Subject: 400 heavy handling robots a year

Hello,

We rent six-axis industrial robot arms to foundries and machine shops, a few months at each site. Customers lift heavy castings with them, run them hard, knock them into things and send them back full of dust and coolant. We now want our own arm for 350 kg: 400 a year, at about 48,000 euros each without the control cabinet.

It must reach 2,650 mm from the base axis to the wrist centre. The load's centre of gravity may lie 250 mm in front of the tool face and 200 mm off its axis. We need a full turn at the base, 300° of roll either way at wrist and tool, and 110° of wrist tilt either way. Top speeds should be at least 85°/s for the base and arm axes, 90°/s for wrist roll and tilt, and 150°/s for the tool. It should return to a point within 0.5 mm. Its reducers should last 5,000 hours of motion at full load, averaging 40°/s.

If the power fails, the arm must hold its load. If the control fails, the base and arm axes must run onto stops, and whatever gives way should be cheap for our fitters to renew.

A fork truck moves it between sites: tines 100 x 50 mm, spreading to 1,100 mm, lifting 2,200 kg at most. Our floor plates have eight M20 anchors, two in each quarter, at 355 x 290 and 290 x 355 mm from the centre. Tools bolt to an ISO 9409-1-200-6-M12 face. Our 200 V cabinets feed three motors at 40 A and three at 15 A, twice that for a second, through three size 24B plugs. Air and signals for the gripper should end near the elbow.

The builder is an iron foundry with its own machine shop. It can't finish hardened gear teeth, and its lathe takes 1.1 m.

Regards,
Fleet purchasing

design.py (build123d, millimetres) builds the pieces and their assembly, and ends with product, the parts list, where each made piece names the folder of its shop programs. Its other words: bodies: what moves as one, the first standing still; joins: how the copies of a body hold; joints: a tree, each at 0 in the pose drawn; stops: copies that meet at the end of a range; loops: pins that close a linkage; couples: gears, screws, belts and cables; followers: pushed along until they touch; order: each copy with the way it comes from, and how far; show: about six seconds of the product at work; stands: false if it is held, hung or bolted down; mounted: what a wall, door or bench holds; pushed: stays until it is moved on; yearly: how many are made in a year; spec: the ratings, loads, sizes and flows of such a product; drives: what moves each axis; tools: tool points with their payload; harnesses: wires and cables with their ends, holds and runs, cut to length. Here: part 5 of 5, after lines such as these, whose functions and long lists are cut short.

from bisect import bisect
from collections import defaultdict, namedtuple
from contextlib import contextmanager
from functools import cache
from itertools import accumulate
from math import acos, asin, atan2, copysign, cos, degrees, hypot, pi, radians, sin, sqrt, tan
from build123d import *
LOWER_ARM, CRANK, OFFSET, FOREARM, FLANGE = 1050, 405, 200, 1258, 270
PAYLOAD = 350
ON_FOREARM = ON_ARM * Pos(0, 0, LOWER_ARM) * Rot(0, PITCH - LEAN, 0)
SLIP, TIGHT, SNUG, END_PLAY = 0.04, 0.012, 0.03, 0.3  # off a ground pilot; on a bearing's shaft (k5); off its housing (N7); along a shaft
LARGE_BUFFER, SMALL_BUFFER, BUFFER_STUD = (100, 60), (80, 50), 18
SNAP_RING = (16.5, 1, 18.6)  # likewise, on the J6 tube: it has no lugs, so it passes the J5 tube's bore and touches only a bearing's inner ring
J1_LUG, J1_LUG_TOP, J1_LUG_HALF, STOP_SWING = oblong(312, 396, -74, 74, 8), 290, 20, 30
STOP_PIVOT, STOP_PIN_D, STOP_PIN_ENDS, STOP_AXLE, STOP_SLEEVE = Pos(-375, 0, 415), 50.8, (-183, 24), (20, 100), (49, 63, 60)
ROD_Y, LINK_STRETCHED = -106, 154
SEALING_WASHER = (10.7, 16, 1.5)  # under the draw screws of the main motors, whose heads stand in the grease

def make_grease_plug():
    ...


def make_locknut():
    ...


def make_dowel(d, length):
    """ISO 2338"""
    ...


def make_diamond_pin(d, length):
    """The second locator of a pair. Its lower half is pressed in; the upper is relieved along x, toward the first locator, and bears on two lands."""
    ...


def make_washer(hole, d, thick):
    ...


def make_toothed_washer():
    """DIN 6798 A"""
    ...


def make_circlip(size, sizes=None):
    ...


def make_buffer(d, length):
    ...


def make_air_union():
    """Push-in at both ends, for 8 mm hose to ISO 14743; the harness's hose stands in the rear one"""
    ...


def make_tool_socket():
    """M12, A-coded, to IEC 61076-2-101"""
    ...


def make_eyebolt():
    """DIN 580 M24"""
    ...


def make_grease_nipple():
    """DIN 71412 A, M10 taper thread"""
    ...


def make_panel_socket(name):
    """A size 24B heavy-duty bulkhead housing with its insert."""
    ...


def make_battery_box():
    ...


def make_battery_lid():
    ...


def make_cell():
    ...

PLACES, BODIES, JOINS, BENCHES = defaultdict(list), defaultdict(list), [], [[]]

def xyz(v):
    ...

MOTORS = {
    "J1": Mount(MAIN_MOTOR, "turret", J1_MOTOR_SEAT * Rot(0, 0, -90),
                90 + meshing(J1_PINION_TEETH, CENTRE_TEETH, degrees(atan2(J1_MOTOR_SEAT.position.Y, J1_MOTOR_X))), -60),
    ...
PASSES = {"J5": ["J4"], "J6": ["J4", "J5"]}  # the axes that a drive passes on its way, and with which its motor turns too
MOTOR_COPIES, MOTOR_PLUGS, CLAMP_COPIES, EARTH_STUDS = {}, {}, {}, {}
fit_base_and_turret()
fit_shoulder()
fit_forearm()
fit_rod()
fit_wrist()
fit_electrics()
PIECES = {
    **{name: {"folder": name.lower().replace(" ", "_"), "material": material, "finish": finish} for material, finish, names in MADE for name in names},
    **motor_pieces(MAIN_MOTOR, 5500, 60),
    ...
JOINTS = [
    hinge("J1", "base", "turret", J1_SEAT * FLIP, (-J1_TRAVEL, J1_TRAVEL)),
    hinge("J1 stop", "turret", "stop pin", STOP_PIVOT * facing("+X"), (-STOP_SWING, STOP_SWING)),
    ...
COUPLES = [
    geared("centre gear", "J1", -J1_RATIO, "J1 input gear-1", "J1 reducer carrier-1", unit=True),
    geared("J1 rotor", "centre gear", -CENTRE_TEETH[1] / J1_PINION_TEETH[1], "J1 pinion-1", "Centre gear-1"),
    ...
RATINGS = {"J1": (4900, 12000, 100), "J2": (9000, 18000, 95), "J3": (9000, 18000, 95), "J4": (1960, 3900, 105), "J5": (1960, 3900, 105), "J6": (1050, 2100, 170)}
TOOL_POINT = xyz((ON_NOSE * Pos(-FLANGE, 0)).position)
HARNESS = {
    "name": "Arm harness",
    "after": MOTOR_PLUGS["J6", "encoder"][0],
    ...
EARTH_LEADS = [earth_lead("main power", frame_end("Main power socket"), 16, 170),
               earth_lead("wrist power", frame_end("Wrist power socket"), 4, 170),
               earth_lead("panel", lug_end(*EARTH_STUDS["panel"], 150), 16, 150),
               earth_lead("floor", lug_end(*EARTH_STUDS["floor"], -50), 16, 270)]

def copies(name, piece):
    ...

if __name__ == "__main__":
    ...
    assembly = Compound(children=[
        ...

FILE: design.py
        *copies("Diamond pin 8x20", make_diamond_pin(8, 20)),  # Diamond pin 8x20
        *copies("Snap ring 17", make_circlip(17, SNAP_RING)),  # Snap ring 17
        *copies("Tube plug", make_dowel(8, 12)),  # Tube plug
        *copies("Elbow locknut", make_locknut()),  # Elbow locknut
        *copies("Pinion washer", make_washer(9, 28, 3)),  # Pinion washer
        *copies("Keeper washer", make_washer(9, 28, 3)),  # Keeper washer
        *copies("Cheek gear washer", make_washer(6.4, 25, 2)),  # Cheek gear washer
        *copies("Sealing washer", make_washer(*SEALING_WASHER)),  # Sealing washer
        *copies("Large buffer", make_buffer(*LARGE_BUFFER)),  # Large buffer
        *copies("Small buffer", make_buffer(*SMALL_BUFFER)),  # Small buffer
        *copies("Stop axle", make_dowel(STOP_AXLE[0] + TIGHT, STOP_AXLE[1])),  # Stop axle
        *copies("Stop sleeve", make_washer(*STOP_SLEEVE)),  # Stop sleeve
        *copies("Toothed washer", make_toothed_washer()),  # Toothed washer
        *copies("Eyebolt", make_eyebolt()),  # Eyebolt
        *copies("Grease nipple", make_grease_nipple()),  # Grease nipple
        *copies("Grease plug", make_grease_plug()),  # Grease plug
        *copies("Main power socket", make_panel_socket("Main power socket")),  # Main power socket
        *copies("Wrist power socket", make_panel_socket("Wrist power socket")),  # Wrist power socket
        *copies("Signal socket", make_panel_socket("Signal socket")),  # Signal socket
        *copies("Air union", make_air_union()),  # Air union
        *copies("Tool socket", make_tool_socket()),  # Tool socket
        *copies("Battery box", make_battery_box()),  # Battery box
        *copies("Battery lid", make_battery_lid()),  # Battery lid
        *copies("Cell", make_cell()),  # Cell
    ])

product = {
    "name": "Six-axis parallel-link industrial robot, 350 kg",
    "yearly": 400,
    "pieces": PIECES,
    "bodies": dict(BODIES),
    "joins": JOINS,
    "joints": JOINTS,
    "loops": [{"between": ["rod", "forearm"], "at": xyz((ON_FOREARM * Pos(CRANK, ROD_Y)).position), "axis": [0, 1, 0]}],
    "stops": [{"joint": "J1 stop", "at": s * STOP_SWING, "between": ["Stop pin-1", "Turret-1"]} for s in (-1, 1)],
    "followers": [{"joint": "J1 stop", "between": ["Stop sleeve-1", "Base-1"], "pushed": True}],
    "couples": COUPLES,
    "drives": [{"joint": axis, "by": [MOTOR_COPIES[axis]["stator"], MOTOR_COPIES[axis]["rotor"]], "rated": rated, "peak": peak, "speed": speed, "brake": True,
                **({"with": PASSES[axis][-1]} if axis in PASSES else {})} for axis, (rated, peak, speed) in RATINGS.items()],
    "tools": [{"on": "Tool flange-1", "at": TOOL_POINT, "payload_kg": PAYLOAD}],
    "harnesses": [HARNESS, *EARTH_LEADS],
    "order": BENCHES[0],
    "show": [{"move": {"J1": -40, "J2": 70, "J3": -30, "J5": -43}, "seconds": 1.4},
             {"move": {"J2": 35, "J3": 0, "J5": -73, "J6": 90}, "seconds": 1},
             {"move": {"J1": 100, "J6": 180}, "seconds": 1.8},
             {"move": {"J2": 80, "J3": 10, "J4": 150, "J5": 35, "J6": 360}, "seconds": 1.8},
             {"move": dict.fromkeys(MOTORS, 0), "seconds": 2.4}],
    "stands": False,
    "mounted": ["Base-1"],
    "spec": {"grams": 1950000, "volts": 200, "mates": [["Tool flange-1", "PCD 200"]],
             "loads": [{"on": "Tool flange-1", "newtons": round(9.81 * PAYLOAD), "way": [0, 0, -1], "at": TOOL_POINT}]},
}
